We run a neutral-buoyancy pool in which spacecraft approach and capture are rehearsed. We need a free-swimming underwater test robot with thrusters to play the approaching craft.

1. Quantity: two a year. This is a middle-priced research tool.
2. It moves along and turns about all three axes, at up to 0.2 m/s and 30 degrees a second, and holds its place.
3. It works in fresh water to 5 m, sealed to IP68.
4. It hovers in balance. At the poolside we must be able to offset 300 g of added or removed equipment without opening it.
5. It fits in a 600 mm cube, apart from the cables that run to the poolside. It weighs no more than 22 kg, for two people to lift.
6. People will grab it by one thruster: allow 180 N there. A fouled propeller may stall without damage.
7. An adjustable docking contact low at the front takes 100 N.
8. It runs for an hour at 330 W from a 25.2 V lithium battery, and charges without being opened.
9. A diver can disarm all drives at the robot without tools. A leak or a lost link also stops them.
10. Any thruster can be exchanged without opening the main body.
11. Our tracking system reads a forward-facing, self-lit pattern: three by three round dots at 32.5 mm pitch, 18 mm across, the centre one 27 mm.
12. Two forward cameras stand 100 mm apart, within 2 mm, with their own light.
13. Data leaves by one optical fibre, video by a separate 5 mm cable.
14. The pool's coils act on a permanent magnet disc, 40 mm by 20 mm, axis upright, within 2 mm of the body's centre.

The maker is a small instrument builder with machining, sheet-metal, welding, printing, plastics and electronics benches. Outside it can call on foundries, moulders, extruders, forges, composite shops, coaters and catalogue suppliers.

## Design

**Six motions from six propellers**

The smallest set of fixed thrusters that gives all six motions is six. I use three parallel pairs, each offset along a different axis: run together they push, opposed they turn the robot. Eight angled thrusters would add redundancy, but also two more motors, seals and cables. Four would need swivels under water.

The four units round the hull stand at 45 degrees to the cameras' view. Square to it, one unit would sit in front of the face that the cameras and the dot pattern need. The two pairs that push horizontally, right with left and top with bottom, then also add up on a straight approach.

Taking the full outline, about 0.51 by 0.51 m, as a frontal area of 0.26 m² and a drag factor of 1.2, 0.2 m/s costs 0.5 × 1000 × 1.2 × 0.26 × 0.2² = 6 N. I estimate 11 N from a 103 mm propeller at 1,000 rpm, so 22 N from a pair. The weakest turning pair is top and bottom, 368 mm apart: 11 × 0.368 = 4 N m. Their mean line lies 6 mm above the hull's centre, so a straight push there also gives a small tilting moment, which the controller must cancel.

**A hull with a face for everything**

A round tube housing is cheap, but the thrusters round its side would need saddles. I choose an eight-sided hull, 300 mm across flats and 220 high, with sloping shoulders. The upright faces take brackets, pattern and trim rods; the shoulders take thirteen M12 ports.

The mouth is 180 mm across. The battery, 136 by 110, has a diagonal of 175 and just passes; the decks are 172. The inside is 290 wide, so milling from solid would mean cutting far behind the mouth, in a 53 kg block (0.3 × 0.3 × 0.22 × 2700). A welded hull has a seam at every edge, each a possible leak. So the hull is sand cast in A356, even for two a year, then milled, impregnated and pressure-tested. Walls are mostly 5 mm, with bosses behind blind threads and ribs under the upper shoulder to feed the rim as it freezes. The lid is milled 6061 with sixteen M5 screws outside a 3 mm O-ring.

**The thruster**

At 1,000 rpm the propeller takes about 0.19 N m. A 30 mm brushless motor gives 0.042 N m per ampere. Direct drive would need 0.19 / 0.042 = 4.5 A. Through a 4.5:1 planetary stage at 90%, 1.2 A gives 0.2 N m. The driver's limit of 2.4 A gives 0.4 N m at stall, inside the gearbox's 0.6 N m. Two 696 bearings between a collar and a clip take thrust both ways, and a spring-loaded lip seal keeps the gearbox dry.

Drivers inside the hull would send eight wires to each motor. I put each driver in an aluminium can beside its thruster, where water cools it, and only four wires come back: supply and CAN pairs. The motor's leads pass through a hollow M8 × 1 bolt. Under its O-ring groove that bolt has a wall of only 1 mm, an area of 17 mm². A nut torque of 3 N m gives 3 / (0.2 × 0.008) = 1,900 N, or 108 MPa. An ordinary M8 torque would overload it, so 3 N m is a firm limit in assembly.

Two milled struts join pod, duct and a U-shaped bracket of 4 mm 5052. When someone lifts 180 N across the bracket, each arm carries 90 N: 90 × 64 / (28 × 4² / 6) = 77 MPa, against a yield near 190. When they lift an upright duct by its outer rim, the dowels in each foot share a twist: 180 × 55 / 2 / 11 = 450 N, or 75 MPa on the 2 mm duct wall. The worst hull screw then sees about 460 N.

Pods, caps, ducts and cans are turned, and brackets laser-cut and bent. Propellers are sintered in PA12, because moulds for six of each hand a year make no sense.

**Weight that has to vanish**

The robot displaces about 18.7 litres, so it must weigh 18.7 kg to hover. The 17.5 kg in my specification is only a rough estimate; I use the larger figure for handling. Foam floats and stainless discs bring weight and balance together.

Ballast inside would mean opening the lid for every change. Eight rods outside take discs of 27 g, worth 23.5 g in water. The flank rods carry sixteen, so removing or doubling them shifts 16 × 23.5 = 376 g either way. The back rods set pitch and balance the camera head.

The coil magnet sits in an acetal seat on the lower deck, its centre 0.2 mm below the hull's. A compass is useless that close, so heading must come from the gyros and the tracked pattern.

**Pattern, cameras and docking contact**

The pattern is a pierced aluminium mask over an opal pane, lit by 110 small LEDs. Four posts prop the pane against water pressure. The cameras share one drilled bar, lenses 101 mm apart, in a milled housing with the lamp cast in clear resin between them.

A bent hanger carries this head from a rail under the hull and runs down to a sliding docking shoe. The 100 N push comes along the shoe's tongue at 45 degrees, so 71 N bends the hanger. It is weakest in its flange, at the two screw holes: 71 × 105.5 / (47 × 4² / 6) = 60 MPa. The two rail screws sit only 8 mm from the rail's rear edge, so each sees about 71 × 122 / 8 / 2 = 540 N, and the sideways half of the push adds some 140 N to one of them. A push straight back puts the full 100 N on the hanger: 84 MPa, against a yield near 190, and 760 N on each screw. Even in soft 316 an M4 carries 8.8 × 205 = 1,800 N.

**Power, plugs and cables**

A 25.2 V, 15 Ah pack holds 378 Wh. It feeds a fused main board, whose relay switches the drives. The relay's coil runs through a red arming plug and through a transistor that the controller must hold on, so a leak or a lost link drops it. A screwed locking sleeve on that plug would need about five turns by hand, and a diver with a hand or hose in a propeller can't wait that long. So only the grip of its rubber holds the plug, and it comes out in one pull on the knob at its end. The force it needs is to be tested, as a snag also stops the robot. A service port charges the pack through a diode.

Connectors are bought wet-mate types, keyed, with different contact patterns for different duties. Cables are tied to hull, lid, rail and hanger. About 40 mm of the camera cable still crosses the bottom duct's stream before its first tie. Held at both ends, it can't reach the blades some 90 mm away, but it can chafe, so a tie mount nearer its gland must be added. The fibre leaves by a potted feed-through, with an inner loop long enough to lift the upper deck out still plugged in.

**Building and servicing it**

The hull gets its connectors first and is tested empty. Rods, battery tray, battery and two decks stack through the mouth, then the lid closes. Each thruster is built and leak-tested on the bench, then goes on with four M4 screws and one plug. The trim bar, pattern, camera head and floats follow, then the cables, a vacuum test and trimming in water. To exchange a thruster, one cuts any cable tie, pulls the plug and undoes four screws. The trim bar runs through the top thruster's bracket, so there it has to be slid out first. Out of the water the robot has no feet, so each needs a padded cradle, which isn't in the model yet.

**Check against the brief**

1. Two a year: met by the processes, with no permanent moulds. Cost: not costed; the casting pattern is the item to watch.
2. Six motions: met by layout. Speeds: to be tested; 22 N stands against 6 N of drag.
3. 5 m and IP68: to be tested on every unit. There is no anode, so fresh water only.
4. Trim of 300 g: met for weight, 376 g, if the equipment sits near the centre of buoyancy. Elsewhere it isn't shown: the buyer must name the place, and the discs' moments be worked out for it. Final balance: to be tested in water.
5. Cube of 600 mm: met, about 510 by 510 by 505 mm, with the small float on the fibre's end. Mass: met at 18.7 kg against 22, to be weighed.
6. Lifting by a thruster: stresses are low at 180 N, but the robot's own weight in air is 18.7 × 9.81 = 183 N, just above that. So that nobody drops it, the whole joint is to be proof-loaded before release at 1.5 × 183 = 275 N; the bracket's arms then see 77 × 275 / 180 = 118 MPa. Its base fares worse when an upright duct is lifted by the outer rim: at the screws nearest the arms it sees 275 × (68 + 55) / (82 × 4² / 6) = 155 MPa, against a yield near 190. So the load is to be applied there too, and the base checked for a lasting bend. Stall: current-limited to 0.4 N m, to be tested.
7. Docking at 100 N: to be tested, also with the shoe drawn out, where only the thumb screw's grip keeps it from sliding.
8. One hour: 378 / 330 = 1.1 h on nominal capacity, to be tested. Closed charging: met.
9. Disarming without tools: met, in one pull, whose force is to be tested. Leak and link stops: to be tested.
10. Thruster exchange: met; the top one only after the trim bar is off.
11. Dot pattern: met, three by three at 32.5 mm, 18 mm across and the centre one 27.
12. Camera spacing: met, 101 mm by the bar's bores, where 98 to 102 is allowed.
13. Fibre and video cable: met, one fibre and a separate 5 mm cable.
14. Magnet: met, 0.2 mm low, and by its fits at most 0.1 + 0.15 + 0.3 = 0.55 mm aside, within the 2 mm.

design.py (build123d, millimetres) builds the pieces and their assembly, and ends with product, the parts list, where each made piece names the folder of its shop programs. Its other words: bodies: what moves as one, the first standing still; joins: how the copies of a body hold; joints: a tree, each at 0 in the pose drawn; couples: gears, screws, belts and cables; cables: drawn only; order: each copy with the way it comes from, and how far; show: about six seconds of the product at work; yearly: how many are made in a year; spec: the ratings, loads, sizes and flows of such a product; drives: what moves each axis; balances: it walks, flies, swims or balances. Part 1 of 4:

FILE: design.py
"""Free-swimming underwater test robot: an eight-sided hull, six ducted thrusters, a lit marker and a stereo camera."""

import functools
import math

from build123d import *


# ---- Threads and fasteners
PITCH = {2: 0.4, 2.5: 0.45, 3: 0.5, 4: 0.7, 5: 0.8, 6: 1.0}
CLEAR = {2: 2.4, 2.5: 2.9, 3: 3.4, 4: 4.5, 5: 5.5, 6: 6.6}
SINK_M3, SINK_M4 = 6.8, 9.0
LEAD_IN = 0.4
EDGE_BREAK = 0.3  # on the milled edges that a hand meets
HULL_TAP, LID_TAP, BAR_TAP, ROD_TAP, SHAFT_TAP, CAN_TAP, DRIVER_TAP = 9, 11.5, 10, 10, 8, 8, 7  # depths of thread
MASK_TAP, MARKER_BOARD_TAP, COVER_TAP, CAMERA_BAR_TAP, HOOD_TAP, HANGER_TAP = 7, 5, 11, 7, 7, 6.2
GROOVE_W, GROOVE_DEPTH = 2.0, 1.15  # for O-rings of 1.5 cord
RECESS_W, RECESS_DEPTH = 1.25, 0.75  # under heads, for O-rings of 1 cord
CABLE_PLAY, PIN_FIT = 0.4, 0.02  # a cable in its hole; a dowel is so much tight in one piece and loose in the other

# ---- Hull: origin at its centre
CENTRE_Z = 259
HULL_R, END_R = 150, 110  # half the width across flats, at the band and at the ends
BAND_Z, END_Z, HULL_BLEND = 60, 110, 10
WALL, UPPER_WALL, FLOOR_T, RIM_T, CAST_R = 5, 8.5, 6.4, 17, 4
MOUTH_D = 180
BOSS_D, BOSS_T, BOSS_R = 14, 16, 2  # bosses behind the blind holes
SMALL_BOSS_D, SMALL_BOSS_T = 10, 15.5  # those cast behind M3 and M4 are slim enough for the wall to feed
PORT_THREAD, PORT_PITCH, PORT_STEP = 12, 1.5, 27
SPOT_D, SPOT_DEPTH = 22, 2
PORT_PAD_D, PORT_PAD_T = 28, 14.5
FEED_RIB_W, FEED_RIB_T = 20, 18  # ribs under the upper shoulder feed the rim and the port pads as the casting freezes
FEED_RIBS = {45: FEED_RIB_T, 135: FEED_RIB_T, 180: PORT_PAD_T, -135: PORT_PAD_T, -45: PORT_PAD_T}  # bearing and thickness: three run flush into the port pads
SHOULDER = math.degrees(math.atan2(END_Z - BAND_Z, HULL_R - END_R))
PORTS = {  # bearing of the shoulder, upper or lower, place along it in steps
    "vent": (-45, 1, -0.5), "arming": (-45, 1, 0.5), "service": (-45, 1, 1.5),
    "left": (-135, 1, 0.5), "top": (-135, 1, -0.5), "marker": (180, 1, 0.5),
    "front": (-45, -1, -0.5), "right": (-45, -1, 0.5), "depth": (-135, -1, 0.5), "fibre": (-135, -1, -0.5),
    "bottom": (45, -1, -0.5), "camera": (45, -1, 0.5), "rear": (45, -1, 1.5),
}

# ---- Lid and trim bar: origin in the lid's sealing face
LID_T, LID_PAD_D, LID_PAD_T = 6, 160, 6
LID_PILOT_D, LID_PILOT_T = MOUTH_D - 0.2, 3
LID_PCD, LID_SCREWS = 204, 16
LID_RING, LID_CORD, LID_GROOVE_W, LID_GROOVE_DEPTH = 186, 3, 4.1, 2.3  # the ring lies in the hull's rim
LID_PIN_D, LID_PIN_L, LID_PIN_IN, LID_PIN_AT = 4, 12, 7, (20, 102)  # the lid goes on one way only
LID_TOP = LID_T + LID_PAD_T
LID_POCKET_D, LID_POCKET_R = 150, 7  # the pad is hollow from below
BAR_L, BAR_W, BAR_T, BAR_Y = 280, 20, 10, -16
BAR_SCREW_X, BAR_LIFT, BAR_SPACER_D = 68, 5, 14
TRIM_L, TRIM_T, TRIM_X = 46, 6, 61
# Trim rods, loaded in the water. Those on the two flanks lie in line with the centre of buoyancy: alike on both, discs set the weight and tilt nothing; moved across, they set the roll.
# Those on the back balance the camera head and set the pitch, and between upper and lower the height of the centre of mass
BACK_ROD_AT, FLANK_ROD_Y, TRIM_ROD_L, TRIM_WASHERS, WASHER = (42, 38), (-26, 14), 60, 2, (12, 6.4, 1.6)
BACK_DISCS, FLANK_DISCS = (7, 3, 6, 1), 4  # a rod takes eight

# ---- Thruster: origin where the strut axis meets the shaft, z toward the propeller, the can at +x, the hull at -y
STAND_OFF = 68
POD_D, POD_TAIL, POD_SEAM, POD_FRONT, TAIL_R, TAIL_RECESS = 38, -68, -41, 12, 7, (9, 1)
SPIGOT_L, LAND_D, LAND_L, LAND_PLAY, LAND_GROOVE = 13, 35, 5, 0.06, 1.5
POD_THREAD, POD_PITCH, RELIEF_W, RELIEF_D = 34, 1.0, 1.6, 32.6
SOCKET_L, SOCKET_RELIEF_W, SOCKET_RELIEF_D = 15.5, 2.5, 34.3
STATOR_D, STATOR_BORE, STACK_Z, WINDING_D, WINDING_L, HALL_T = 30, 16.6, (-45, -19), 28, 6, 2
WINDING_ROOM_D, WINDING_ROOM_END, SHAFT_WAY_D, LIP_D, LIP_Z = 28.6, -10, 8, 11, 4.2
WIRE_Z, WAY_X, WAY_D, WAY_END, LINK_D = -3, 8.75, 6.5, 1, 7  # the leads' own way, walled off from the shaft
MAGNET_D, MAGNET_Z = 16, (-45, -17)
B624, B696 = (4, 13, 5), (6, 15, 5)  # bore, outside and width, ISO 15
REAR_BEARING_Z, FRONT_BEARING_Z, END_FLOAT, TAIL_ROOM_D = -62, 5, 0.3, 9
SHAFT_D, SEAT_FIT, SLIP_FIT = 6, 0.006, 0.03
ROTOR_END, ROTOR_FLAT = 17, 1.5
GEAR_D, GEAR_Z, GEAR_RATIO, GEAR_PIN_R, GEAR_PIN_D, GEAR_PIN_IN, GEAR_PIN_HOLE = 28, (10, 27.5), 4.5, 10, 2, 4, 1.98
GEAR_FLANGE_HOLE = 2.2  # ordered so, ISO 273 fine: the pod's bore alone centres the gearbox, and the dowels only keep it from turning
SHAFT_Z, SHAFT_FLAT, COLLAR_D, COLLAR_T = (19, 70), 2.5, 8, 1
JOURNAL_D, RAMP_Z, PIN_SINK = 5, (44.5, 46), 2.8  # the seal passes clear over the pin hole, and climbs a cone of 18 degrees to its track
CLIP_D, CLIP_T, CLIP_ROOM_D, SEAL_Z, SEAL_T = 5, 0.7, 12.4, 40, 4
NOSE_TAPER_Z, NOSE_FACE, NOSE_FACE_D, SNOUT_D, SNOUT_END = 27, 31, 34, 21, 44.5
SPANNER_PCD, SPANNER_D, SPANNER_DEPTH = 28, 3, 2  # holes for a pin spanner, under the hub
HUB_D, HUB_Z, HUB_CREST, HUB_TIP_D, SKIRT_D, SKIRT_END = 34, (32, 70), 46, 18, 23, 46
PIN_Z, PIN_D, PIN_L, HUB_PLAY = 48, 2, 14, 0.3
PROP_D, BLADES, BLADE_Z, BLADE_DEPTH, BLADE_ANGLE = 103, 3, 42, 18.5, 54
BLADE_ROWS = ((13, 3.4), (24, 2.8), (35, 2.2), (46, 1.8), (53, 1.7))  # radius and thickness
SPINNER_D, SPINNER_TIP_D, SPINNER_L, SPINNER_RIM, SPINNER_SEAT = 17, 9, 8, 2, 5
DUCT_D, DUCT_WALL, DUCT_Z = 110, 2, (12, 62)
DUCT_SCREW_Z, DOWEL_D, DOWEL_L, DOWEL_STEP = 21, 3, 8, 11  # two dowels in each foot keep the duct square
DUCT_PAD_Z, DUCT_PAD_T = (14.5, 29.5), 3
STRUT_T, STRUT_H, STRUT_END, STRUT_R, FOOT_X, FOOT_END = 12, 20, 57, 4, 45, 29.5
STRUT_SCREW_Z, STRUT_SCREW_L, POD_TAP, STRUT_LEAD_IN, STRUT_PLAY = 6.5, 50, 9.5, 0.8, 0.1
BOLT_D, BOLT_PITCH, BOLT_BORE, BOLT_PLAY, BOLT_SLOT = 8, 1.0, 4.5, 0.1, 8.4  # the hollow bolt round the motor's leads
BOLT_HEAD_D, BOLT_HEAD_X, BOLT_SEAT_X, BOLT_GROOVE_X, BOLT_THREAD_X = 10, (13.5, 25), 13, (14.5, 62.7), (67, 73.5)
BOLT_WIDE_BORE, BOLT_STEP_X, SEAT_LEAD_IN, SHANK_GROOVE_W, NUT_AF, NUT_T = 5.5, 56, 1.3, 1.4, 13, 4
BRACKET_T, BRACKET_BEND, BASE_L, BASE_W, BASE_Y, ARM_W = 4, 5, 100, 64, 4, 28
PAD_X, PAD_Y = 38, (15, 28)  # the bracket's screws lie clear of struts and duct

# ---- Driver can: origin in the face that bears on the bracket, z outward, the cable toward +x
ARM_X = STRUT_END + STRUT_PLAY
CAN_X = ARM_X + BRACKET_T
CAN_D, CAN_L = 62, 45
CAN_FLOOR, CAN_HOLE, CAN_LEDGE, CAN_BORE = 7, 8.05, 16, 49
CAN_WELL_D, CAN_WELL_W, CAN_WELL_R, CAN_KEY_D, CAN_KEY_DEPTH = 41, 32, 4.5, 7.3, 4.3
CAN_LID_T, CAN_PCD, CAN_SCREW_Y = 5, 55, 6.5
VENT_Z, VENT_SPOT_D, VENT_SINK, VENT_SCREW_L = 21, 7.5, 0.8, 6  # the test port lies well below the holes of the lid's screws
RIDGE_W, RIDGE_H, RIDGE_FRONT, RIDGE_R, RIDGE_END_D, RIDGE_STEP_X, RIDGE_STEP_Z = 20, 11, 16, 5, 61, -22, 13
CAN_PLUG_L, CAN_PLAY, CAN_GROOVE, CAN_GROOVE_W, CAN_GROOVE_D, CAN_POCKET_D = 6, 0.1, 1.6, 2.7, 45.9, 38
CABLE_D, CABLE_Z = 7, 9.5
POT_L, POT_W, POT_DEPTH, JACKET_X, CORE_D, CORE_X, CORE_Y = 20, 11, 14, -1, 1.5, -6.5, 1  # jacket and cores are cast in resin
BOARD_T, HEAT_PAD_T, DRIVER_D, DRIVER_BORE, DRIVER_HOLE_R = 1.6, 0.5, 47, 12, 19.5
SUPPLY_SOCKET, MOTOR_SOCKET = (-1, 10, 0), (11, 0, 90)  # place on the driver board and turn
JST = {"XH": (2.5, 5.8, 9.8, 3), "PH": (2, 4.5, 8, 2)}  # pitch, width, mated height and amperes
BEND = 3.1  # a lead's radius over its diameter

# ---- Marker: origin in its back, z forward, y up
MARKER_W, MARKER_T, DIFFUSER_T, MASK_T = 112, 15, 3, 1
DOT_D, CENTRE_DOT_D, DOT_STEP, MARKER_SCREW_R = 18, 27, 32.5, 51.5
MARKER_POCKET_W, MARKER_POCKET_R, MARKER_FLOOR, MARKER_SEAL_W, MARKER_SEAL_R = 89, 6, 7.5, 94, 8.5
ENTRY_X, ENTRY_W, ENTRY_H, ENTRY_Z, ENTRY_R, THIN_CABLE_D = -14.5, 17, 20, 9.7, 3.5, 5
ENTRY_POT_Y, ENTRY_POT_DEPTH, ENTRY_JACKET_Y, ENTRY_WAY_D, LEAD_D = (49, 72), 13.5, 55, 3.2, 1.2  # the cable is cast in from the back
MARKER_BOARD_W, MARKER_BOARD_R, MARKER_BOARD_HOLE, MARKER_PLUG_Y, PANE_POST_D = 88, 5.5, (36, 16), 33, 12
DOT_LEDS, CENTRE_DOT_LEDS = ((0, 1), (17, 10)), ((0, 1), (15, 7), (27, 14))  # circles and counts: the dimmest place of a dot gets over 70% of the light of its brightest

# ---- Camera head: origin in the middle of its face, z forward, y up
HEAD_W, HEAD_H, HEAD_Z, LENS_X = 146, 46, -148, 50.5
HEAD_L, HEAD_FRONT_T, HEAD_POCKET_H, COVER_T = 44, 12, 32, 10
HEAD_SEAL_H, HEAD_CORD, HEAD_GROOVE_W, HEAD_GROOVE_DEPTH = 37.2, 2, 2.7, 1.5
COVER_SCREW, GLAND_X, GLAND_L, HANGER_SCREW, HEAD_VENT = (67.5, 17.5), 45, 22, (18, 8), (59, 0)
BEZEL_D, BEZEL_BORE, BEZEL_T, LENS_HOLE = 34, 28, 1.6, 21
BEZEL_GAP, BEZEL_SLOT_W, BEZEL_SLOT_DEPTH = 0.4, 2, 0.8  # the bezel seats on its window, not on its flange
BEZEL_THREAD, BEZEL_PITCH, BEZEL_L, WINDOW_D, WINDOW_T, WINDOW_RING = 32, 1.0, 5, 30, 3, 24
LAMP_W, LAMP_H, LAMP_OPEN_W, LAMP_OPEN_H, LAMP_R, FRAME_T = 57, 39, 52, 35, 2.2, 1
LAMP_DEPTH, LAMP_WAY_D, LEDS, LED_STEP = 9, 5, (13, 10), (3.8, 3.4)
LAMP_GAP, LAMP_BED, LAMP_LEAD_Y = 1, 0.5, 1.1  # soft resin beside and under the lamp's window
CAMERA_BAR_H, CAMERA_BAR_T, CAMERA_BAR_X = HEAD_POCKET_H - 0.4, 4, 31.5
CAMERA_W, CAMERA_L, CAMERA_PILOT_D, CAMERA_HOLE, CAMERA_PEG_D = 24, 13, 14, 9, 2  # pilot and peg set each sensor's rows along the bar
HOOD_W, HOOD_L, HOOD_DROP, HOOD_CHEEK, HOOD_T = 173, 35, 22, 29, 2.5
HOOD_FLOOR, HOOD_BACK, HOOD_SCREW = 4, 12, (32, -6)
RAIL_L, RAIL_W, RAIL_H, RAIL_Y = 74, 30, 15, -90
RAIL_SLOT, RAIL_ROOM, RAIL_LIP, RAIL_DEPTH = 3.4, 8, 1.5, 4.5
RAIL_SCREW = (20, -83)
HANGER_W, HANGER_T, HANGER_BEND, HANGER_DROP, HANGER_FLANGE = 56, 4, 4, 104, 26
FIN_Z, FIN_L = (-94, -74), 20
TONGUE_W, TONGUE_L, FOOT_L, SHOE_Y = 20, 20, 6, -133
SHOE_W, SHOE_H, SHOE_PLATE_T, KEEPER_L, KEEPER_H, SHOE_SCREW_X, SHOE_PLAY = 38, 15, 6, 24, 6, 11, 0.3
KNOB_D, KNOB_T, KNOB_SHANK = 16, 8, 22
INSERT_HOLE, INSERT_L, MELT_ROOM, IRON_WAY_D = {3: 4, 5: 6}, 6, 2, 8  # installation holes of the heat-set inserts, 0.4 to 0.5 under their knurls

# ---- Rack inside the hull
ROD_AT, ROD_L, ROD_BOSS_D, ROD_IN = (35, 60.5), 185, 18, 8.5
TRAY_Z, DECK_Z, DECK_D, DECK_T, DECK_HOLE = -92, (-15, 58), 172, 3, 40
TRAY_TAB_W, TRAY_TAB_H, TRAY_CORNER, TRAY_WINDOW = 40, 28, ((62, 28), (44, 68)), (92, 80, 20)
BATTERY = (136, 110, 70)  # 7 x 5 cells 18650 stand 19 apart in their holders, with the protection board along one side
BATTERY_X, BATTERY_PLAY, PAD, PAD_HOLE_D = -15, 0.5, (110, 90, 6), 9  # it lies under the floats, off centre
SPACER_D, SPACER_WALL = 10, 1.5
HOVER_D, HOVER_L, HOVER_PLAY = 40, 20, 0.2  # 26 A m2; under 10 mT reach the relay and the converter, about 12 the computer
SEAT_D, SEAT_PCD, SEAT_PILOT, CAP_T = 60, 50, 2.5, 4
DISC_D, DISC_T, ROD_DISCS = 30, 5, (0, 2, 1, 3)  # a trim disc weighs 27 g, and 23.5 in water
STAND_X, STAND_W, STAND_H, STAND_FOOT, STAND_SCREW = -76, 70, 65, 24, (-60, 25)
POST_H, POST_TAP, COMPUTER_Z, COMPUTER_BOARD, COMPUTER_SHIFT = 8, 6, 23, (85, 56), 10
MAIN_BOARD, MAIN_HOLE, COMPUTER_HOLE, IMU_Y, IMU_HOLE = (130, 88), (60, 39), (29, 24.5), 40, 14
MAIN_SOCKETS = {  # place on the main board, turn, series and poles: only leads that are wired alike have the same plug
    "top": (-40, -38, 0, "XH", 4), "left": (-24, -38, 0, "XH", 4), "front": (8, -38, 0, "XH", 4), "right": (24, -38, 0, "XH", 4), "rear": (24, 38, 0, "XH", 4), "bottom": (40, 38, 0, "XH", 4),
    "arming": (40, -38, 0, "XH", 2), "camera": (8, 38, 0, "XH", 5), "service": (59, -22, 90, "XH", 6), "depth": (-8, -38, 0, "PH", 4), "imu": (-24, 38, 0, "PH", 4),
    "marker": (-59, -8, 90, "PH", 2), "leak": (-59, 8, 90, "PH", 3), "computer": (-59, 24, 90, "PH", 5), "fibre": (-59, -24, 90, "PH", 6),
}
CONVERTER_Y, CONVERTER_H = -57, 16
FC_D, FC_PITCH, FC_L, FC_Z, FC_GRIP, FC_PLUG_L = 8, 0.75, 8, 10, 6.5, 28  # FC fibre connector, IEC 61754-13
BATTERY_SOCKET, XT60_STEP, XT60_H = (58, 4, 90), 7.2, 18
LEAK_AT, LEAK_T, IMU_W, RISER_R = (-92, 10), 4, 22, 102

# ---- Connectors and floats: origin in the spot face, z outward
STUD_L, FLANGE_D, FLANGE_T, NECK_D, NECK_END, PLUG_D, PLUG_END = 14, 20, 10, 16, 24, 15.5, 62
BOOT_END, LONG_PLUG_END, SHORT_PLUG_END, OUTLET_D, OUTLET_BACK = 92, 96, 80, 13.5, 7
LOW_PLUG_END = 42  # the plugs under the rear thruster stay out of its stream
PORT_RING, CONTACT_L, FLANGE_AF = 14, 8, 18
PILOT_D, PIN_REACH, KEY_W, KEY_R, KEY_PLAY = 8, 6, 2, 5.5, 0.1  # a plug enters one way only: its key is 2 in the keyway before a pin touches
CONTACTS = {  # poles, their circle and their pins: no plug enters a socket of another kind
    "arming": (2, 4, 2.4), "marker": (3, 3, 1.2), "thruster": (4, 4.4, 1.5), "service": (5, 5, 1.2), "camera": (6, 5.6, 1)}
FLOAT_L, FLOAT_SHIFT, FLOAT_FOOT, FLOAT_REACH, FLOAT_TOP, FLOAT_CHIN = 128, 23, (11, 26), 38, 182, (176, 70)
BLOCK, BLOCK_Y = (42, 28, 30), -32
SIDE_FLOAT, SIDE_FLOAT_R, SIDE_FLOAT_END, SIDE_FLOAT_Z, CAN_TIE_Z = (40, 34, 60), 3, 63, 10, 17
COLLAR_FLOAT_D, COLLAR_FLOAT_L, COLLAR_FLOAT_Z = 28, 25, 36
TIE_W, TIE_T, BLOCK_TIE_Y = 3.6, 1.2, -46
SMALL_TIE_W, SMALL_TIE_T, TIE_HEAD, PLUG_TIE_Z, BUOY_TIE_Z = 2.5, 1, 4.5, 33, 11
MOUNT_W, MOUNT_H, MOUNT_FOOT, MOUNT_TAP, BRIDGE_W, BRIDGE_T = 9, 5, 2.5, 6.5, 7.5, 3.5  # screw-on mounts for the ties
FIBRE_D, FIBRE_BEND, FIBRE_SLEEVE_D, BUOY_D, BUOY_L, BUOY_BORE, BUOY_AT = 1.5, 14, 3.5, 14, 32, 6, (257, -100, 178)

SUB = Mode.SUBTRACT
ON_END = (Align.CENTER, Align.CENTER, Align.MIN)


# ---- Helpers
def fours(x, y):
    return [(i * x, j * y) for i in (-1, 1) for j in (-1, 1)]


def circle_of(diameter, count, first=0):
    return [(diameter / 2 * math.cos(a), diameter / 2 * math.sin(a)) for a in (math.radians(first + 360 * k / count) for k in range(count))]


def outline(points, plane=Plane.XY):
    with BuildSketch(plane) as sketch:
        with BuildLine():
            Polyline(*points, close=True)
        make_face()
    return sketch.sketch


def half_section(*points):
    """The sketch of a turned piece, from (diameter, z)."""
    return outline([(d / 2, z) for d, z in points], Plane.XZ)


def octagon(r, z, blend=0):
    with BuildSketch(Plane.XY.offset(z)) as sketch:
        RegularPolygon(r, 8, major_radius=False, rotation=22.5)
        if blend:
            fillet(sketch.vertices(), blend)
    return sketch.sketch


def rod(d, z0, z1, spots=((0, 0),), plane=Plane.XY, mode=Mode.ADD):
    with Locations(*[Location(plane) * Pos(x, y, min(z0, z1)) for x, y in spots]):
        Cylinder(d / 2, abs(z1 - z0), align=ON_END, mode=mode)


def slab(w, h, z0, z1, r=0, at=(0, 0), mode=Mode.ADD):
    with BuildSketch(Plane.XY.offset(z0)) as sketch:
        with Locations(at):
            RectangleRounded(w, h, r) if r else Rectangle(w, h)
    extrude(sketch.sketch, z1 - z0, mode=mode)


def stadium(between, width, z0, z1, mode=Mode.ADD, at=(0, 0), turn=0, plane=Plane.XY):
    with BuildSketch(plane.offset(z0)) as sketch:
        with Locations(at):
            SlotCenterToCenter(between, width, turn)
    extrude(sketch.sketch, z1 - z0, mode=mode)


def tapped(plane, spots, size, depth):
    """Blind tapped holes into a face, drilled two pitches deeper than the thread."""
    rod(size, -depth, 0, spots, plane, SUB)
    rod(size - PITCH[size], -depth - 2 * PITCH[size], 0, spots, plane, SUB)


def facing(origin, normal, x_dir=(1, 0, 0)):
    return Plane(origin, x_dir, normal)


def port_plane(name, sunk=SPOT_DEPTH):
    """The spot face of a port, about the hull's centre."""
    bearing, up, steps = PORTS[name]
    out = Vector(1, 0, 0).rotate(Axis.Z, bearing)
    along = Vector(0, 0, 1).cross(out)
    normal = out * math.sin(math.radians(SHOULDER)) + Vector(0, 0, up * math.cos(math.radians(SHOULDER)))
    return Plane(out * (HULL_R + END_R) / 2 + Vector(0, 0, up * (BAND_Z + END_Z) / 2) + along * steps * PORT_STEP - normal * sunk, along, normal)


U, V, W = Vector(1, -1, 0).normalized(), Vector(-1, -1, 0).normalized(), Vector(0, 0, 1)
THRUSTERS = {  # about the hull's centre: place, way to the can, way to the propeller
    "right": Plane(U * (HULL_R + STAND_OFF), -W, V),
    "left": Plane(-U * (HULL_R + STAND_OFF), W, V),
    "front": Plane(V * (HULL_R + STAND_OFF), U, -W),
    "rear": Plane(-V * (HULL_R + STAND_OFF), -U, -W),
    "top": Plane(W * (END_Z + LID_TOP + STAND_OFF), V, -U),
    "bottom": Plane(-W * (END_Z + STAND_OFF), -V, -U),
}
PADS = {name: Plane(t.origin - t.y_dir * STAND_OFF, t.x_dir, t.y_dir) for name, t in THRUSTERS.items()}
MARKER_FACE = facing((0, -HULL_R, 0), (0, -1, 0))
HULL_BOTTOM = facing((0, 0, -END_Z), (0, 0, -1))
HULL_BACK = facing((0, HULL_R, 0), (0, 1, 0))
RAIL_HOLES = [(side * RAIL_SCREW[0], -RAIL_SCREW[1]) for side in (-1, 1)]
PAD_HOLES = [(side * PAD_X, y) for side in (-1, 1) for y in PAD_Y]
HULL_PADS = [pad for name, pad in PADS.items() if name != "top"]
BLIND_M4 = [(MARKER_FACE, fours(MARKER_SCREW_R, MARKER_SCREW_R)), (HULL_BOTTOM, RAIL_HOLES), *((pad, PAD_HOLES) for pad in HULL_PADS)]
HULL_FLANKS = [facing((side * HULL_R, 0, 0), (side, 0, 0), (0, 1, 0)) for side in (-1, 1)]
TRIM_RODS = [(HULL_BACK, fours(*BACK_ROD_AT)), *((flank, [(y, 0) for y in FLANK_ROD_Y]) for flank in HULL_FLANKS)]
LID_HOLES = circle_of(LID_PCD, LID_SCREWS)
BAR_HOLES = [(side * BAR_SCREW_X, BAR_Y) for side in (-1, 1)]
STRUT_HOLES, KEY_HOLE = [(side * STRUT_SCREW_Z, 0) for side in (-1, 1)], [(STRUT_SCREW_Z, 0)]
WIRE_HOLE = [(WIRE_Z, 0)]
DOWEL_HOLES = [(DUCT_SCREW_Z + side * DOWEL_STEP / 2, 0) for side in (-1, 1)]
CAN_KEYS = circle_of(2 * (STRUT_SCREW_Z - WIRE_Z), 4)
CAN_HOLES = circle_of(CAN_PCD, 2, 90)
RIDGE_HOLES = [(-math.sqrt(CAN_PCD ** 2 / 4 - CAN_SCREW_Y ** 2), side * CAN_SCREW_Y) for side in (-1, 1)]
DRIVER_HOLES = [(-DRIVER_HOLE_R, 0), (DRIVER_HOLE_R, 0)]
DOTS = [(i * DOT_STEP, j * DOT_STEP) for i in (-1, 0, 1) for j in (-1, 0, 1)]
MARKER_HOLES = [(i * MARKER_SCREW_R / 2, j * MARKER_SCREW_R / 2) for i in range(-2, 3) for j in range(-2, 3) if (abs(i) == 2) != (abs(j) == 2)]
MARKER_POSTS = fours(DOT_STEP / 2, DOT_STEP / 2)
LENSES = [(-LENS_X, 0), (LENS_X, 0)]
GLANDS = [(-GLAND_X, 0), (GLAND_X, 0)]
CAMERA_BAR_HOLES = [(-CAMERA_BAR_X, 0), (CAMERA_BAR_X, 0)]
CAMERA_HOLES, CAMERA_PEG = [(-CAMERA_HOLE, -CAMERA_HOLE), (CAMERA_HOLE, CAMERA_HOLE)], [(CAMERA_HOLE, -CAMERA_HOLE)]
CAMERA_TAPS, CAMERA_PEGS = ([(lens + x, y) for lens, _ in LENSES for x, y in spots] for spots in (CAMERA_HOLES, CAMERA_PEG))
HOOD_HOLES = [(side * HOOD_SCREW[0], HOOD_SCREW[1]) for side in (-1, 1)]
SHOE_HOLES = [(-SHOE_SCREW_X, 0), (SHOE_SCREW_X, 0)]
IMU_HOLES = [(-IMU_HOLE, IMU_Y), (IMU_HOLE, IMU_Y)]
SEAT_HOLES = circle_of(SEAT_PCD, 4)
STAND_HOLES = [(STAND_SCREW[0], side * STAND_SCREW[1]) for side in (-1, 1)]
CONVERTER_HOLES = [(-IMU_HOLE, CONVERTER_Y), (IMU_HOLE, CONVERTER_Y)]
DECK_TAPS = [*fours(*MAIN_HOLE), *SEAT_HOLES, *IMU_HOLES, *CONVERTER_HOLES]
SHOULDERS = {place[:2]: [name for name in PORTS if PORTS[name][:2] == place[:2]] for place in PORTS.values()}


def mounts(face, **places):
    """Seats of tie mounts on a face, from the place of each screw and the bearing of its cable."""
    return {name: Plane(Location(face) * Pos(x, y) * Rot(0, 0, turn)) for name, (x, y, turn) in places.items()}


FRONT_SHOULDER = Plane((0, -END_R, END_Z)).rotated((SHOULDER, 0, 0))
HULL_MOUNTS = mounts(PADS["front"], fibre=(25, -36, -111)) | mounts(FRONT_SHOULDER, crossing=(-2, -14, 67)) | mounts(HULL_BOTTOM, bottom=(72, -44, 86), camera=(60, 31, -56))
LID_MOUNTS = mounts(Plane.XY.offset(LID_T), loop=(-13, -104, 65), marker=(-86, -59, -18), left=(-85, 57, 81))  # outside the O-ring
RAIL_MOUNT = mounts(facing((0, -RAIL_W / 2, 0), (0, -1, 0)), front=(0, 0, 180))
HANGER_MOUNTS = mounts(facing((0, HANGER_T, 0), (0, 1, 0)), tether=(-12, 75, 23), video=(13, 86, 28))  # these two take the tether's pull off its gland


# ---- Hull and lid
def shoulder_section(thickness):
    """The hull's wall from the band up to the rim, with a shoulder so thick."""
    slope, band, rim = math.radians(SHOULDER), HULL_R - WALL, END_Z - RIM_T
    foot = BAND_Z + WALL * math.tan(slope) - thickness / math.cos(slope)
    return outline([(band, 0), (HULL_R, 0), (HULL_R, BAND_Z), (END_R, END_Z), (MOUTH_D / 2, END_Z), (MOUTH_D / 2, rim), (band - (rim - foot) / math.tan(slope), rim), (band, foot)], Plane.XZ)


def feed_rib(thickness):
    """A rib under the upper shoulder, blended into its strip of the wall."""
    with BuildPart() as rib:
        extrude(shoulder_section(UPPER_WALL), FEED_RIB_W / 2 + 2 * BOSS_R, both=True)
        extrude(shoulder_section(thickness), FEED_RIB_W / 2, both=True)
        fillet([edge for edge in rib.edges() if edge.is_interior and abs(edge.center().Y) < FEED_RIB_W / 2 + 1], BOSS_R)
    return rib.part


@functools.cache
def hull_room():
    """The room inside the hull, less the bosses, pads and ribs that stand into it."""
    run = (HULL_R - END_R) / (END_Z - BAND_Z)
    lower, upper = (BAND_Z + (WALL - wall / math.sin(math.radians(SHOULDER))) / run for wall in (WALL, UPPER_WALL))
    inner = lambda z: octagon(HULL_R - WALL - run * (z - upper if z > 0 else -z - lower), z)
    with BuildPart() as bosses:
        for face, spots in BLIND_M4[:2]:
            rod(SMALL_BOSS_D, -SMALL_BOSS_T, 0, spots, face)
        for pad in HULL_PADS:
            for side in (-1, 1):
                stadium(PAD_Y[1] - PAD_Y[0], SMALL_BOSS_D, -SMALL_BOSS_T, 0, at=(side * PAD_X, sum(PAD_Y) / 2), turn=90, plane=pad)
        for face, spots in TRIM_RODS:
            rod(BOSS_D, -BOSS_T, 0, spots, face)
        for seat in HULL_MOUNTS.values():
            rod(SMALL_BOSS_D, -SMALL_BOSS_T, 0, plane=seat)
        for names in SHOULDERS.values():
            first, last = port_plane(names[0], 0), port_plane(names[-1], 0)
            with BuildSketch(Plane((first.origin + last.origin) / 2, first.x_dir, first.z_dir)):
                SlotCenterToCenter((last.origin - first.origin).length, PORT_PAD_D) if names[1:] else Circle(PORT_PAD_D / 2)
            extrude(amount=-PORT_PAD_T)
        rod(ROD_BOSS_D, -END_Z, TRAY_Z, fours(*ROD_AT))
    with BuildPart() as room:
        loft([inner(z) for z in (FLOOR_T - END_Z, -lower, upper, END_Z - RIM_T)], ruled=True)
        fillet(room.edges(), CAST_R)
        add(bosses.part, mode=SUB)
        fillet(room.edges(Select.NEW), BOSS_R)
        for bearing, thickness in FEED_RIBS.items():
            with Locations(Rot(0, 0, bearing)):
                add(feed_rib(thickness), mode=SUB)
    return room.part


@functools.cache
def make_hull():
    with BuildPart() as hull:
        loft([octagon(r, z, HULL_BLEND) for r, z in ((END_R, -END_Z), (HULL_R, -BAND_Z), (HULL_R, BAND_Z), (END_R, END_Z))], ruled=True)
        revolve(half_section((0, END_Z - RIM_T), (MOUTH_D, END_Z - RIM_T), (MOUTH_D, END_Z - LEAD_IN), (MOUTH_D + 2 * LEAD_IN, END_Z), (0, END_Z)), Axis.Z, mode=SUB)
        with Locations(*map(port_plane, PORTS)):
            rod(SPOT_D, 0, 2 * SPOT_DEPTH, mode=SUB)
            rod(PORT_THREAD, -PORT_PAD_T, 0, mode=SUB)
        for face, spots in BLIND_M4:
            tapped(face, spots, 4, HULL_TAP)
        for face, spots in TRIM_RODS:
            tapped(face, spots, 6, ROD_TAP)
        for seat in HULL_MOUNTS.values():
            tapped(seat, [(0, 0)], 3, MOUNT_TAP)
        tapped(Plane.XY.offset(END_Z), LID_HOLES, 5, LID_TAP)
        rod(LID_PIN_D - PIN_FIT, END_Z - LID_PIN_IN - 1, END_Z, [LID_PIN_AT], mode=SUB)
        outer, floor = LID_RING + 2 * LID_GROOVE_W, END_Z - LID_GROOVE_DEPTH
        revolve(half_section((LID_RING, END_Z), (outer, END_Z), (outer, floor), (LID_RING, floor)), Axis.Z, mode=SUB)
        add(hull_room(), mode=SUB)
        tapped(Plane.XY.offset(TRAY_Z), fours(*ROD_AT), 6, ROD_TAP)
    return hull.part


LID_PAD = Plane((0, 0, LID_TOP), PADS["top"].x_dir, W)


def lid_pocket():
    """The hollow under the pad, which leaves bosses round the blind holes."""
    with BuildSketch() as pocket:
        Circle(LID_POCKET_D / 2)
        with Locations(*BAR_HOLES):
            Circle(BOSS_D / 2, mode=SUB)
        fillet(pocket.vertices().filter_by(lambda corner: corner.Y < -1), LID_POCKET_R)
        with Locations(*[Pos(0, 0, -LID_TOP) * Location(LID_PAD) * Pos(side * PAD_X, sum(PAD_Y) / 2) for side in (-1, 1)]):
            SlotCenterToCenter(PAD_Y[1] - PAD_Y[0], BOSS_D, 90, mode=SUB)
    return pocket.sketch


def make_lid():
    with BuildPart() as lid:
        extrude(octagon(END_R, 0, HULL_BLEND), LID_T)
        rod(LID_PAD_D, LID_T, LID_TOP)
        revolve(half_section((0, 0), (LID_PILOT_D, 0), (LID_PILOT_D, LEAD_IN - LID_PILOT_T), (LID_PILOT_D - 2 * LEAD_IN, -LID_PILOT_T), (0, -LID_PILOT_T)), Axis.Z)
        extrude(lid_pocket(), LID_T, both=True, mode=SUB)
        rod(LID_PIN_D + 0.2, 0, LID_T, [LID_PIN_AT], mode=SUB)
        for seat in LID_MOUNTS.values():
            rod(3, -LID_T, 0, plane=seat, mode=SUB)
        rod(CLEAR[5], 0, LID_T, LID_HOLES, mode=SUB)
        tapped(LID_PAD, PAD_HOLES, 4, HULL_TAP)
        tapped(Plane.XY.offset(LID_TOP), BAR_HOLES, 4, BAR_TAP)
    return lid.part


def make_trim_bar():
    with BuildPart() as bar:
        slab(BAR_L, BAR_W, 0, BAR_T)
        rod(CLEAR[4], 0, BAR_T, [(x, 0) for x, _ in BAR_HOLES], mode=SUB)
    return bar.part


def make_trim_plate():
    with BuildPart() as plate:
        slab(TRIM_L, BAR_W, 0, TRIM_T)
        rod(CLEAR[4], 0, TRIM_T, [(BAR_SCREW_X - TRIM_X, 0)], mode=SUB)
    return plate.part


# ---- Thruster
def spigot(shoulder, way):
    """An end of the pod, from its shoulder outward: sealing land with its groove, relief and thread."""
    land, root = LAND_D - LAND_PLAY, LAND_D - 2 * GROOVE_DEPTH
    steps = [(POD_D, 0), (land, 0), (land, LAND_GROOVE), (root, LAND_GROOVE), (root, LAND_GROOVE + GROOVE_W), (land, LAND_GROOVE + GROOVE_W), (land, LAND_L),
             (RELIEF_D, LAND_L), (RELIEF_D, LAND_L + RELIEF_W), (POD_THREAD, LAND_L + RELIEF_W), (POD_THREAD, SPIGOT_L - 0.7), (RELIEF_D, SPIGOT_L)]
    return [(d, shoulder + way * s) for d, s in steps]


def socket(mouth, way):
    """The inside of a cap, from its mouth inward: lead-in, sealing bore, thread and relief."""
    end = SOCKET_L - SOCKET_RELIEF_W
    steps = [(LAND_D + 0.6, 0), (LAND_D, 0.8), (LAND_D, LAND_L + 0.5), (POD_THREAD, LAND_L + 1), (POD_THREAD, end), (SOCKET_RELIEF_D, end), (SOCKET_RELIEF_D, SOCKET_L)]
    return [(d, mouth + way * s) for d, s in steps]


POD_ENDS = (POD_SEAM - SPIGOT_L, POD_FRONT + SPIGOT_L)
POD_SIDES = [facing((0, 0, 0), (side, 0, 0), (0, 0, 1)) for side in (1, -1)]
GEAR_PINS = [(0, -GEAR_PIN_R), (0, GEAR_PIN_R)]


def make_pod():
    """The strut screws end in blind holes; the one opening, for the motor's leads, is a smooth bore."""
    rear, front = POD_ENDS
    with BuildPart() as pod:
        revolve(half_section(
            *spigot(POD_SEAM, -1)[::-1], *spigot(POD_FRONT, 1),
            (GEAR_D + 2 * LEAD_IN, front), (GEAR_D, front - LEAD_IN), (GEAR_D, GEAR_Z[0]),
            (B624[1] + 0.6, GEAR_Z[0]), (B624[1], GEAR_Z[0] - 0.3), (B624[1], FRONT_BEARING_Z), (LIP_D, FRONT_BEARING_Z), (LIP_D, LIP_Z),
            (SHAFT_WAY_D, LIP_Z), (SHAFT_WAY_D, WINDING_ROOM_END), (WINDING_ROOM_D, WINDING_ROOM_END), (WINDING_ROOM_D, STACK_Z[1]),
            (STATOR_D, STACK_Z[1]), (STATOR_D, rear + LEAD_IN), (STATOR_D + 2 * LEAD_IN, rear)), Axis.Z)
        rod(WAY_D, WINDING_ROOM_END, WAY_END, [(WAY_X, 0)], mode=SUB)
        rod(LINK_D, WAY_X, POD_D / 2, WIRE_HOLE, POD_SIDES[0], SUB)
        rod(BOLT_HEAD_D, BOLT_SEAT_X, POD_D / 2, WIRE_HOLE, POD_SIDES[0], SUB)
        with Locations(Location(POD_SIDES[0]) * Pos(WIRE_Z, 0, POD_D / 2 - SEAT_LEAD_IN)):
            Cone(BOLT_HEAD_D / 2, BOLT_HEAD_D / 2 + SEAT_LEAD_IN * math.tan(math.radians(30)), SEAT_LEAD_IN, align=ON_END, mode=SUB)
        for side, spots in zip(POD_SIDES, (KEY_HOLE, STRUT_HOLES)):
            tapped(side.offset(POD_D / 2), spots, 4, POD_TAP)
        rod(GEAR_PIN_HOLE, GEAR_Z[0] - GEAR_PIN_IN - 1, GEAR_Z[0], GEAR_PINS, mode=SUB)
    return pod.part


def make_tail_cap():
    floor, seat = POD_SEAM - SOCKET_L, REAR_BEARING_Z - END_FLOAT
    with BuildPart() as cap:
        revolve(half_section(
            (0, POD_TAIL), (POD_D, POD_TAIL), (POD_D, POD_SEAM - 0.3), (POD_D - 0.6, POD_SEAM), *socket(POD_SEAM, -1),
            (B624[1] + 0.6, floor), (B624[1], floor - 0.3), (B624[1], seat), (TAIL_ROOM_D, seat), (TAIL_ROOM_D, seat - 1), (0, seat - 1)), Axis.Z)
        fillet(cap.edges().filter_by(GeomType.CIRCLE).group_by(Axis.Z)[0], TAIL_R)
        rod(TAIL_RECESS[0], POD_TAIL, POD_TAIL + TAIL_RECESS[1], mode=SUB)
    return cap.part


BEARINGS_END = GEAR_Z[1] + 2 * B696[2]


def make_nose():
    with BuildPart() as nose:
        revolve(half_section(
            (POD_D, POD_FRONT), (POD_D, NOSE_TAPER_Z), (NOSE_FACE_D, NOSE_FACE), (SNOUT_D, NOSE_FACE), (SNOUT_D, SNOUT_END - LEAD_IN), (SNOUT_D - 2 * LEAD_IN, SNOUT_END),
            (B696[1] + 2 * LEAD_IN, SNOUT_END), (B696[1], SNOUT_END - LEAD_IN), (B696[1], SEAL_Z), (CLIP_ROOM_D, SEAL_Z), (CLIP_ROOM_D, BEARINGS_END),
            (B696[1], BEARINGS_END), (B696[1], GEAR_Z[1] + 0.3), (B696[1] + 0.6, GEAR_Z[1]), *socket(POD_FRONT, 1)[::-1]), Axis.Z)
        rod(SPANNER_D, NOSE_FACE - SPANNER_DEPTH, NOSE_FACE, circle_of(SPANNER_PCD, 2), mode=SUB)
    return nose.part


ROTOR_FLAT_Z = FRONT_BEARING_Z + B624[2] + 2


def make_rotor_shaft():
    seat, end, past = B624[0] + SEAT_FIT, B624[0] - SLIP_FIT, FRONT_BEARING_Z + B624[2]
    with BuildPart() as shaft:
        revolve(half_section(
            (0, REAR_BEARING_Z), (seat - 0.6, REAR_BEARING_Z), (seat, REAR_BEARING_Z + 0.3), (seat, REAR_BEARING_Z + B624[2]), (SHAFT_D, REAR_BEARING_Z + B624[2]),
            (SHAFT_D, FRONT_BEARING_Z), (seat, FRONT_BEARING_Z), (seat, past), (end, past + 0.5), (end, ROTOR_END - 0.3), (end - 0.6, ROTOR_END), (0, ROTOR_END)), Axis.Z)
        slab(2, SHAFT_D, ROTOR_FLAT_Z, ROTOR_END, at=(ROTOR_FLAT + 1, 0), mode=SUB)
    return shaft.part


COLLAR_Z = GEAR_Z[1] - COLLAR_T
SHAFT_FLAT_END = COLLAR_Z - 1


def make_propeller_shaft():
    seat, slip, journal, groove_end = SHAFT_D + SEAT_FIT, SHAFT_D - SLIP_FIT, JOURNAL_D - SLIP_FIT, BEARINGS_END + CLIP_T + 0.05
    with BuildPart() as shaft:
        revolve(half_section(
            (0, SHAFT_Z[0]), (slip - 0.6, SHAFT_Z[0]), (slip, SHAFT_Z[0] + 0.3), (slip, COLLAR_Z), (COLLAR_D, COLLAR_Z), (COLLAR_D, GEAR_Z[1]), (seat, GEAR_Z[1]),
            (seat, BEARINGS_END), (CLIP_D, BEARINGS_END), (CLIP_D, groove_end), (slip, groove_end), (slip, RAMP_Z[0]), (journal, RAMP_Z[1]),
            (journal, SHAFT_Z[1] - 0.5), (journal - 0.4, SHAFT_Z[1]), (0, SHAFT_Z[1])), Axis.Z)
        slab(2, SHAFT_D, SHAFT_Z[0], SHAFT_FLAT_END, at=(SHAFT_FLAT + 1, 0), mode=SUB)
        with Locations(*[Location(side) * Pos(PIN_Z, 0, journal / 2) for side in POD_SIDES]):
            CounterSinkHole(PIN_D / 2, PIN_SINK / 2, journal, 90)
        tapped(Plane.XY.offset(SHAFT_Z[1]), [(0, 0)], 3, SHAFT_TAP)
    return shaft.part


def propeller(hand):
    """Three broad, twisted blades on a bullet hub, whose skirt covers the seal. A slot takes the drive pin; the spinner seats on the shaft and leaves the hub its play."""
    with BuildPart() as blade:
        for r, thickness in BLADE_ROWS:
            across = 2 * r * math.tan(math.radians(BLADE_ANGLE / 2))
            with BuildSketch(Plane.YZ.offset(r)):
                with Locations((0, BLADE_Z)):
                    SlotOverall(math.hypot(across, BLADE_DEPTH), thickness, rotation=hand * math.degrees(math.atan2(BLADE_DEPTH, across)))
        loft()
        rod(PROP_D, *HUB_Z, mode=Mode.INTERSECT)
    with BuildPart() as prop:
        with BuildSketch(Plane.XZ):
            with BuildLine():
                Polyline((HUB_TIP_D / 2, HUB_Z[1]), (0, HUB_Z[1]), (0, HUB_Z[0]), (HUB_D / 2, HUB_Z[0]), (HUB_D / 2, HUB_CREST))
                TangentArc((HUB_D / 2, HUB_CREST), (HUB_TIP_D / 2, HUB_Z[1]), tangent=(0, 1))
            make_face()
        revolve(axis=Axis.Z)
        with PolarLocations(0, BLADES):
            add(blade.part)
        rod(SKIRT_D, HUB_Z[0], SKIRT_END, mode=SUB)
        rod(JOURNAL_D, *HUB_Z, mode=SUB)
        slab(PIN_L + 1, PIN_D + 0.2, SKIRT_END, PIN_Z + PIN_D / 2 + HUB_PLAY, mode=SUB)
    return prop.part


def make_right_hand_propeller():
    return propeller(1)


def make_left_hand_propeller():
    return propeller(-1)


def make_spinner():
    with BuildPart() as spinner:
        revolve(half_section((CLEAR[3], 0), (SPINNER_D, 0), (SPINNER_D, SPINNER_RIM), (SPINNER_TIP_D, SPINNER_L), (6, SPINNER_L), (6, SPINNER_SEAT), (CLEAR[3], SPINNER_SEAT)), Axis.Z)
    return spinner.part


DUCT_BORE = DUCT_D - 2 * DUCT_WALL

def make_duct():
    z0, z1 = DUCT_Z
    with BuildPart() as duct:
        revolve(half_section((DUCT_BORE + 1, z0), (DUCT_D - 0.6, z0), (DUCT_D, z0 + 0.3), (DUCT_D, z1 - 0.3), (DUCT_D - 0.6, z1), (DUCT_BORE + 1, z1), (DUCT_BORE, z1 - 0.5), (DUCT_BORE, z0 + 0.5)), Axis.Z)
        rod(CLEAR[3], -DUCT_D, DUCT_D, [(DUCT_SCREW_Z, 0)], POD_SIDES[0], SUB)
        rod(DOWEL_D + PIN_FIT, -DUCT_D, DUCT_D, DOWEL_HOLES, POD_SIDES[0], SUB)
    return duct.part


DUCT_PAD_X = DUCT_D / 2 + DUCT_PAD_T


def duct_pad_plan():
    with BuildSketch() as plan:
        Rectangle(DUCT_PAD_X, STRUT_T, align=(Align.MIN, Align.CENTER))
        Circle(DUCT_D / 2, mode=SUB)
    return plan.sketch


def make_duct_pad():
    """A saddle that clamps the duct's thin wall on the strut's foot, and covers the dowels."""
    with BuildPart() as pad:
        extrude(Plane.XY.offset(DUCT_PAD_Z[0]) * duct_pad_plan(), DUCT_PAD_Z[1] - DUCT_PAD_Z[0])
        with Locations(Location(POD_SIDES[0]) * Pos(DUCT_SCREW_Z, 0, DUCT_PAD_X)):
            CounterSinkHole(CLEAR[3] / 2, SINK_M3 / 2, 2 * DUCT_PAD_T, 90)
    return pad.part


def strut_plan():
    """From the saddle on the pod to the end, whose corners lead into the bracket."""
    with BuildSketch() as plan:
        Rectangle(STRUT_END, STRUT_T, align=(Align.MIN, Align.CENTER))
        chamfer(plan.vertices().group_by(Axis.X)[-1], STRUT_LEAD_IN)
        Circle(POD_D / 2, mode=SUB)
    return plan.sketch


def strut(screws):
    with BuildPart() as part:
        slab(STRUT_END, STRUT_T, -STRUT_H / 2, STRUT_H / 2, at=(STRUT_END / 2, 0))
        fillet(part.edges().filter_by(Axis.X).group_by(Axis.Z)[0], STRUT_R)
        slab(STRUT_END - FOOT_X, STRUT_T, STRUT_H / 2, FOOT_END, at=((STRUT_END + FOOT_X) / 2, 0))
        extrude(strut_plan(), FOOT_END, both=True, mode=Mode.INTERSECT)
        revolve(half_section((DUCT_BORE, DUCT_Z[0]), (2 * DUCT_D, DUCT_Z[0]), (2 * DUCT_D, FOOT_END), (DUCT_BORE, FOOT_END)), Axis.Z, mode=SUB)
        rod(CLEAR[4], 0, STRUT_END, screws, POD_SIDES[0], SUB)
        rod(3, FOOT_X, STRUT_END, [(DUCT_SCREW_Z, 0)], POD_SIDES[0], SUB)
        rod(DOWEL_D - PIN_FIT, FOOT_X, STRUT_END, DOWEL_HOLES, POD_SIDES[0], SUB)
    return part.part


def make_strut():
    return strut(STRUT_HOLES)


def make_wire_strut():
    with BuildPart() as part:
        add(strut(KEY_HOLE))
        rod(BOLT_D + BOLT_PLAY, 0, STRUT_END, WIRE_HOLE, POD_SIDES[0], SUB)
        rod(BOLT_HEAD_D + BOLT_PLAY, 0, BOLT_HEAD_X[1], WIRE_HOLE, POD_SIDES[0], SUB)
    return part.part


ARMS = [facing((side * CAN_X, 0, STAND_OFF), (side, 0, 0), (0, -1, 0)) for side in (1, -1)]
SLOT_MOUTH = [(BOLT_SLOT / 2, 0), (BOLT_SLOT / 2, ARM_W / 2 - 4), (BOLT_SLOT / 2 + 1.5, ARM_W / 2)]  # half width, and height over the bolt


def make_bracket():
    """A U of sheet. Its base lies on z = 0, and the thruster's shaft runs along -y. The wire bolt drops into the slot of one arm, leads and all."""
    with BuildPart() as bracket:
        with BuildSketch(Plane.XZ) as section:
            Rectangle(2 * CAN_X, STAND_OFF, align=(Align.CENTER, Align.MIN))
            fillet(section.vertices().group_by(Axis.Y)[0], BRACKET_BEND + BRACKET_T)
            with Locations((0, BRACKET_T)):
                RectangleRounded(2 * ARM_X, 2 * STAND_OFF, BRACKET_BEND, align=(Align.CENTER, Align.MIN), mode=SUB)
        extrude(amount=ARM_W / 2, both=True)
        slab(BASE_L, BASE_W, 0, BRACKET_T, 3, (0, BASE_Y))
        near, far = ARMS
        for arm in ARMS:
            rod(ARM_W, -BRACKET_T, 0, plane=arm)
        rod(BOLT_SLOT, -BRACKET_T, 0, WIRE_HOLE, near, SUB)
        extrude(outline([(WIRE_Z + side * half, -high) for side in (1, -1) for half, high in SLOT_MOUTH[::side]], near), BRACKET_T, dir=(-1, 0, 0), mode=SUB)
        rod(CLEAR[4], -BRACKET_T, 0, KEY_HOLE, near, SUB)
        with Locations(*[Pos(x, y, BRACKET_T) for x, y in PAD_HOLES], *[Location(far) * Pos(x, y) for x, y in STRUT_HOLES]):
            CounterSinkHole(CLEAR[4] / 2, SINK_M4 / 2, BRACKET_T, 90)
    return bracket.part


HEAD_GROOVE_D, SHANK_GROOVE_D = BOLT_HEAD_D - 2 * GROOVE_DEPTH, BOLT_D - 2 * RECESS_DEPTH


def make_wire_bolt():
    """Bonded in its strut, it never turns round the leads. Head and shank carry their O-rings into smooth bores of pod and can; a nut in the can draws it tight, with 3 N m and no more."""
    (start, shoulder), (first, second), end, head = BOLT_HEAD_X, BOLT_GROOVE_X, BOLT_THREAD_X[1], BOLT_HEAD_D - 2 * PIN_FIT
    with BuildPart() as bolt:
        revolve(half_section(
            (BOLT_WIDE_BORE + 0.6, start), (head - 0.6, start), (head, start + 0.3), (head, first), (HEAD_GROOVE_D, first), (HEAD_GROOVE_D, first + GROOVE_W), (head, first + GROOVE_W),
            (head, shoulder), (BOLT_D, shoulder), (BOLT_D, second), (SHANK_GROOVE_D, second), (SHANK_GROOVE_D, second + SHANK_GROOVE_W), (BOLT_D, second + SHANK_GROOVE_W),
            (BOLT_D, end - 0.7), (BOLT_D - 1.4, end), (BOLT_BORE + 0.6, end), (BOLT_BORE, end - 0.3),
            (BOLT_BORE, BOLT_STEP_X + 0.3), (BOLT_WIDE_BORE, BOLT_STEP_X), (BOLT_WIDE_BORE, start + 0.3)), Axis.Z)
    return bolt.part


VENT_FACE = facing((-CAN_D / 2, 0, VENT_Z), (-1, 0, 0), (0, 0, 1))


def can_well():
    """The room under the driver board; the ledge that is left round it takes the board's heat."""
    with BuildSketch() as well:
        Circle(CAN_WELL_D / 2)
        Rectangle(CAN_WELL_W, 2 * CAN_WELL_D, mode=Mode.INTERSECT)
        fillet(well.vertices().filter_by(lambda corner: abs(corner.Y) > 1), CAN_WELL_R)
    return well.sketch


def make_driver_can():
    """One of four pockets keys it on the head of the strut screw. A sealed screw in its side shuts the port through which the thruster is tested for leaks."""
    with BuildPart() as can:
        revolve(half_section(
            (CAN_HOLE + 1, 0), (CAN_D - 2, 0), (CAN_D, 1), (CAN_D, CAN_L), (CAN_BORE + 1, CAN_L), (CAN_BORE, CAN_L - 1), (CAN_BORE, CAN_LEDGE), (CAN_HOLE, CAN_LEDGE), (CAN_HOLE, 0.87)), Axis.Z)
        extrude(Plane.XY.offset(CAN_FLOOR) * can_well(), CAN_LEDGE - CAN_FLOOR, mode=SUB)
        rod(CAN_KEY_D, 0, CAN_KEY_DEPTH, CAN_KEYS, mode=SUB)
        tapped(Plane.XY.offset(CAN_L), CAN_HOLES + RIDGE_HOLES, 3, CAN_TAP)
        tapped(Plane.XY.offset(CAN_LEDGE), DRIVER_HOLES, 2.5, DRIVER_TAP)
        for d, depth in ((VENT_SPOT_D, VENT_SINK), (3 + 2 * RECESS_W, VENT_SINK + RECESS_DEPTH), (3, CAN_D / 4)):
            rod(d, -depth, 0, plane=VENT_FACE, mode=SUB)
    return can.part


def make_can_lid():
    """The cable leaves the ridge along +x; its end is cast into the pocket inside."""
    plug, top = CAN_BORE - CAN_PLAY, CAN_LID_T + RIDGE_H
    with BuildPart() as lid:
        slab(CAN_D, RIDGE_W, CAN_LID_T - 1, top, RIDGE_W / 2 - 2, (RIDGE_FRONT - CAN_D / 2, 0))
        fillet(lid.edges().group_by(Axis.Z)[-1], RIDGE_R)
        rod(RIDGE_END_D, 0, top, mode=Mode.INTERSECT)
        slab(CAN_D, CAN_D, RIDGE_STEP_Z, top, at=(RIDGE_STEP_X - CAN_D / 2, 0), mode=SUB)
        revolve(half_section(
            (0, 0), (CAN_POCKET_D, 0), (CAN_POCKET_D, -CAN_PLUG_L), (plug - 1, -CAN_PLUG_L), (plug, 0.5 - CAN_PLUG_L), (plug, -CAN_GROOVE - CAN_GROOVE_W), (CAN_GROOVE_D, -CAN_GROOVE - CAN_GROOVE_W),
            (CAN_GROOVE_D, -CAN_GROOVE), (plug, -CAN_GROOVE), (plug, 0), (CAN_D, 0), (CAN_D, CAN_LID_T), (0, CAN_LID_T)), Axis.Z)
        stadium(POT_L - POT_W, POT_W, 0, POT_DEPTH, SUB)
        rod(CABLE_D + CABLE_PLAY, 0, RIDGE_FRONT, [(CABLE_Z, 0)], POD_SIDES[0], SUB)
        rod(CLEAR[3], 0, top, CAN_HOLES + RIDGE_HOLES, mode=SUB)
    return lid.part


def make_can_potting():
    """It bonds to lid, jacket and cores: seal, water block and strain relief in one."""
    with BuildPart() as resin:
        stadium(POT_L - POT_W, POT_W, 0, POT_DEPTH)
        rod(CABLE_D, JACKET_X, RIDGE_FRONT, [(CABLE_Z, 0)], POD_SIDES[0], SUB)
        for y in (-CORE_Y, CORE_Y):
            with BuildLine() as core:
                FilletPolyline((CORE_X, y, 0), (CORE_X, y, CABLE_Z), (JACKET_X, y, CABLE_Z), radius=BEND * CORE_D)
            with BuildSketch():
                with Locations((CORE_X, y)):
                    Circle(CORE_D / 2)
            sweep(path=core.line, mode=SUB)
    return resin.part


def make_heat_pad():
    with BuildPart() as pad:
        rod(DRIVER_D, 0, HEAT_PAD_T)
        extrude(can_well(), HEAT_PAD_T, mode=SUB)
        rod(CLEAR[2.5], 0, HEAT_PAD_T, DRIVER_HOLES, mode=SUB)
    return pad.part


def make_driver_board():
    with BuildPart() as board:
        rod(DRIVER_D, 0, BOARD_T)
        rod(DRIVER_BORE, 0, BOARD_T, mode=SUB)
        rod(2.7, 0, BOARD_T, DRIVER_HOLES, mode=SUB)
    return board.part


# ---- Marker: nine fields of LEDs behind an opal pane and a pierced mask
ENTRY_FACE = facing((ENTRY_X, MARKER_W / 2 + ENTRY_H, ENTRY_Z), (0, 1, 0))
ENTRY_L = ENTRY_H + (MARKER_W - MARKER_POCKET_W) / 2
ENTRY_CORES = [(side * (LEAD_D / 2 + 0.2), 0) for side in (1, -1)]


def entry_pocket(mode):
    stadium(ENTRY_POT_Y[1] - ENTRY_POT_Y[0] - POT_W, POT_W, 0, ENTRY_POT_DEPTH, mode, (ENTRY_X, sum(ENTRY_POT_Y) / 2), 90)


def make_marker_housing():
    """Four posts between the dots prop the pane: it spans 33, and bears 2 MPa at 5 m of water."""
    with BuildPart() as housing:
        with BuildSketch() as plan:
            Rectangle(MARKER_W, MARKER_W)
            with Locations((ENTRY_X, MARKER_W / 2)):
                Rectangle(ENTRY_W, 2 * ENTRY_H)
            fillet([v for v in plan.vertices() if abs(v.Y - MARKER_W / 2) < 0.1 and abs(v.X - ENTRY_X) < ENTRY_W], ENTRY_R)
        extrude(amount=MARKER_T)
        slab(MARKER_POCKET_W, MARKER_POCKET_W, MARKER_FLOOR, MARKER_T, MARKER_POCKET_R, mode=SUB)
        rod(PANE_POST_D, MARKER_FLOOR, MARKER_T, MARKER_POSTS)
        with BuildSketch(Plane.XY.offset(MARKER_T)):
            RectangleRounded(MARKER_SEAL_W + GROOVE_W, MARKER_SEAL_W + GROOVE_W, MARKER_SEAL_R + GROOVE_W / 2)
            RectangleRounded(MARKER_SEAL_W - GROOVE_W, MARKER_SEAL_W - GROOVE_W, MARKER_SEAL_R - GROOVE_W / 2, mode=SUB)
        extrude(amount=-GROOVE_DEPTH, mode=SUB)
        tapped(Plane.XY.offset(MARKER_T), MARKER_HOLES, 2.5, MASK_TAP)
        tapped(Plane.XY.offset(MARKER_FLOOR), fours(*MARKER_BOARD_HOLE), 2, MARKER_BOARD_TAP)
        rod(CLEAR[4], 0, MARKER_T, fours(MARKER_SCREW_R, MARKER_SCREW_R), mode=SUB)
        entry_pocket(SUB)
        rod(THIN_CABLE_D + CABLE_PLAY, -ENTRY_H / 2, 0, plane=ENTRY_FACE, mode=SUB)
        rod(ENTRY_WAY_D, -ENTRY_L, 0, plane=ENTRY_FACE, mode=SUB)
    return housing.part
